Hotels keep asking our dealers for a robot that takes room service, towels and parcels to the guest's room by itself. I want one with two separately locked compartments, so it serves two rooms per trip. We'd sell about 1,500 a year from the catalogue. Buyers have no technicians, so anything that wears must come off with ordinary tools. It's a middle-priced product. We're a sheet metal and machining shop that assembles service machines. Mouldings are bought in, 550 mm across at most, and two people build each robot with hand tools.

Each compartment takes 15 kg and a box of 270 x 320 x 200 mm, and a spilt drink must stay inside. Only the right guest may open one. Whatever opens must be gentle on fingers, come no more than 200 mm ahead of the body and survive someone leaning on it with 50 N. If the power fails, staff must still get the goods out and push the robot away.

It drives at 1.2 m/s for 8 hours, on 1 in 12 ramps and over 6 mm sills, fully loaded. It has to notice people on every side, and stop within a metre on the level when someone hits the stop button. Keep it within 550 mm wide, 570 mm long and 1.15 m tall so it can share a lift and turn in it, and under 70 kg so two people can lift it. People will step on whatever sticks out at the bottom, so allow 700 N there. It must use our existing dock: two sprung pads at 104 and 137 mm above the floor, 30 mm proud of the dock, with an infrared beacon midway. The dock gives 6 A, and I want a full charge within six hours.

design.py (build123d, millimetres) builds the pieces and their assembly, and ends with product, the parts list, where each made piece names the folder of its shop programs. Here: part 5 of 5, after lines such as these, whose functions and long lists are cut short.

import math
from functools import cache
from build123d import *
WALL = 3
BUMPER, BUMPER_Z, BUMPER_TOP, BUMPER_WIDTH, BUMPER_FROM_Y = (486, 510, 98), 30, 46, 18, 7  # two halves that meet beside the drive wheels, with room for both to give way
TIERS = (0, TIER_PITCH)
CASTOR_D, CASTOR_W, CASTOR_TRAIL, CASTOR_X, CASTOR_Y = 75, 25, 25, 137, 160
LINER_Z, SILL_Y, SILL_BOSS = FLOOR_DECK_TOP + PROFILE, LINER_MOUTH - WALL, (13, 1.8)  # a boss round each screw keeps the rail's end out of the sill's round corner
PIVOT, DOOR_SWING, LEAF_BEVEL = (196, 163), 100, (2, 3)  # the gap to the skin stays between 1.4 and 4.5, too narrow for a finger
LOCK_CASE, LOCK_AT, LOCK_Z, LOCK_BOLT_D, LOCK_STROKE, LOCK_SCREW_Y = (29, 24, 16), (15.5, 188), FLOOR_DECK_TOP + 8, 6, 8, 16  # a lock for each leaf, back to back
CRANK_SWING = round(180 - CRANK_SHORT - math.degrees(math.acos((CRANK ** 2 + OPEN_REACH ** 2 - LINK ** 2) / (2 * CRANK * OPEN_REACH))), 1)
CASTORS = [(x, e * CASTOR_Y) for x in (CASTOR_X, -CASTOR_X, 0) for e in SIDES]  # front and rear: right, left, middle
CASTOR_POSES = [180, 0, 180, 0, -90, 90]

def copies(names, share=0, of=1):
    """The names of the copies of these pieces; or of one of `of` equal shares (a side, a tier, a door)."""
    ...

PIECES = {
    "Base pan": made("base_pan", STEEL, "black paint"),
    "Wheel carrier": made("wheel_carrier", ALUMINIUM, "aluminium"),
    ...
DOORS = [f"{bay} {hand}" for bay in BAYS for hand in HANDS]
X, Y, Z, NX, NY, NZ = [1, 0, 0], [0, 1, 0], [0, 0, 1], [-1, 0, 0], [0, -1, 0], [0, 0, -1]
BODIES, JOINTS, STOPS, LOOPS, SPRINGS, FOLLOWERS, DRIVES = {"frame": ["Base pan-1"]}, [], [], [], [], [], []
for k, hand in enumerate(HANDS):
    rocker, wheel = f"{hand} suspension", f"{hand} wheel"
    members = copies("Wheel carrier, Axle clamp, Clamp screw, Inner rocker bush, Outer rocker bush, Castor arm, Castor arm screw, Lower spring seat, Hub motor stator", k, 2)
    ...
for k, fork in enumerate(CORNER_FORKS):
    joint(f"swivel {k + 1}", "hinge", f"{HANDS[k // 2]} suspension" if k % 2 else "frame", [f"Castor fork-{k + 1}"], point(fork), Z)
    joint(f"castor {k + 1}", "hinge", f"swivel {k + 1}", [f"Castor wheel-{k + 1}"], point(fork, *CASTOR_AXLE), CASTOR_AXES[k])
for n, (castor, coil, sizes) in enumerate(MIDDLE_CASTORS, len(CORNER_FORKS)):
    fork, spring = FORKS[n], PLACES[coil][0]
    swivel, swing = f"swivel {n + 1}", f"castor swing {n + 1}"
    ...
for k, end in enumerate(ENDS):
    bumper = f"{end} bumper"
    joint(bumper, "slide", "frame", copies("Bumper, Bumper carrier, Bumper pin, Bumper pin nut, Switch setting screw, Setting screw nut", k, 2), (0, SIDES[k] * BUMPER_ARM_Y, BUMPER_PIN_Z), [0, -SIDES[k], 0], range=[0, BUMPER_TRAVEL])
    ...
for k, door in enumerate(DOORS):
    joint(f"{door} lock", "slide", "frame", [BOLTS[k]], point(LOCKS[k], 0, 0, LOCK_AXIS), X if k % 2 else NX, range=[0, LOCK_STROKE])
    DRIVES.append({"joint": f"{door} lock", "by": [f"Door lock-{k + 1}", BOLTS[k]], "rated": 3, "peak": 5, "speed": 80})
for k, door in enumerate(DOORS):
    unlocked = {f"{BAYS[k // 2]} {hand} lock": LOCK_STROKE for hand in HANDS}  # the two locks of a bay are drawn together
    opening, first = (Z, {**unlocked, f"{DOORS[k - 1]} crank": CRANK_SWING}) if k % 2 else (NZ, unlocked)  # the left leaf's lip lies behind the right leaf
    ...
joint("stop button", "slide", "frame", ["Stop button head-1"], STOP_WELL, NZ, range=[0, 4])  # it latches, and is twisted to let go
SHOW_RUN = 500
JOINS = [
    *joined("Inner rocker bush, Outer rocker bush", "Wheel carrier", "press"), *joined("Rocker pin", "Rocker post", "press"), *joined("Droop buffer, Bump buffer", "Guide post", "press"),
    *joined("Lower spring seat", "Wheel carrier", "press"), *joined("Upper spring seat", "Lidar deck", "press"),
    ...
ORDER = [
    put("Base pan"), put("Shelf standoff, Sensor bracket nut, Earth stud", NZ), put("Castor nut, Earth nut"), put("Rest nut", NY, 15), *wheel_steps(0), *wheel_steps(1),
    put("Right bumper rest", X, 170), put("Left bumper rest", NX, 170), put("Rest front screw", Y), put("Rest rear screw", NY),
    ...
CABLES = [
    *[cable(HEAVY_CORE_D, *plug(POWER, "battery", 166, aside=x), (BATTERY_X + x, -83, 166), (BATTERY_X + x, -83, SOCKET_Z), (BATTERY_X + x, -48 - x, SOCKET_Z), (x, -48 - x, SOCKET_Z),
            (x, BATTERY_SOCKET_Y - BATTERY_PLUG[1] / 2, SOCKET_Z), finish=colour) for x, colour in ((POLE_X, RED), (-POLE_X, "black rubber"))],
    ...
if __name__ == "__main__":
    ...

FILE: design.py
    product = {
        "name": "Two-compartment hotel delivery robot", "yearly": 1500,
        "pieces": PIECES, "bodies": BODIES, "joins": JOINS, "joints": JOINTS, "stops": STOPS, "loops": LOOPS, "springs": SPRINGS, "followers": FOLLOWERS,
        "drives": DRIVES, "cables": CABLES, "order": ORDER,
        "rolls": {"along": Y, "wheels": [["right wheel", "Tyre-1"], ["left wheel", "Tyre-2"], ["castor 6", "Tail castor wheel-1"]]},
        "tools": [{"on": f"Bay liner-{k + 1}", "at": [0, 0, LINER_Z + WALL + z], "payload_kg": 15} for k, z in enumerate(TIERS)],
        "carries": [{"on": [liner], "newtons": 150} for liner in copies("Bay liner")],
        "show": [
            {"light": True, "move": {f"swivel {k + 1}": (90 - pose + 180) % 360 - 180 for k, pose in enumerate(CASTOR_POSES) if pose != 90}, "seconds": 0.6},
            {"move": {"roll": SHOW_RUN, **{f"castor {k}": round(math.degrees(2 * SHOW_RUN / CASTOR_D)) for k in range(1, len(CASTORS))}}, "seconds": 1.6},
            {"move": {f"{door} lock": LOCK_STROKE for door in DOORS}, "seconds": 0.2},
            {"move": {f"{door} crank": CRANK_SWING for door in DOORS[2:]}, "seconds": 1.2},
            {"move": {f"{door} crank": CRANK_SWING for door in DOORS[:2]}, "seconds": 1.2},
            {"move": {f"{door} crank": 0 for door in DOORS}, "seconds": 1.2},
            {"move": {f"{door} lock": 0 for door in DOORS}, "seconds": 0.2},
        ],
        "spec": {"grams": 55000, "size": [*BUMPER[:2], 1010], "volts": 25.6, "watts": 75, "run_hours": 8,
                 "work": [{"drive": "lower right crank", "by": "motor", "out": "lower right door", "travel": DOOR_SWING, "newtons": 600, "rated": 1000}]},
    }
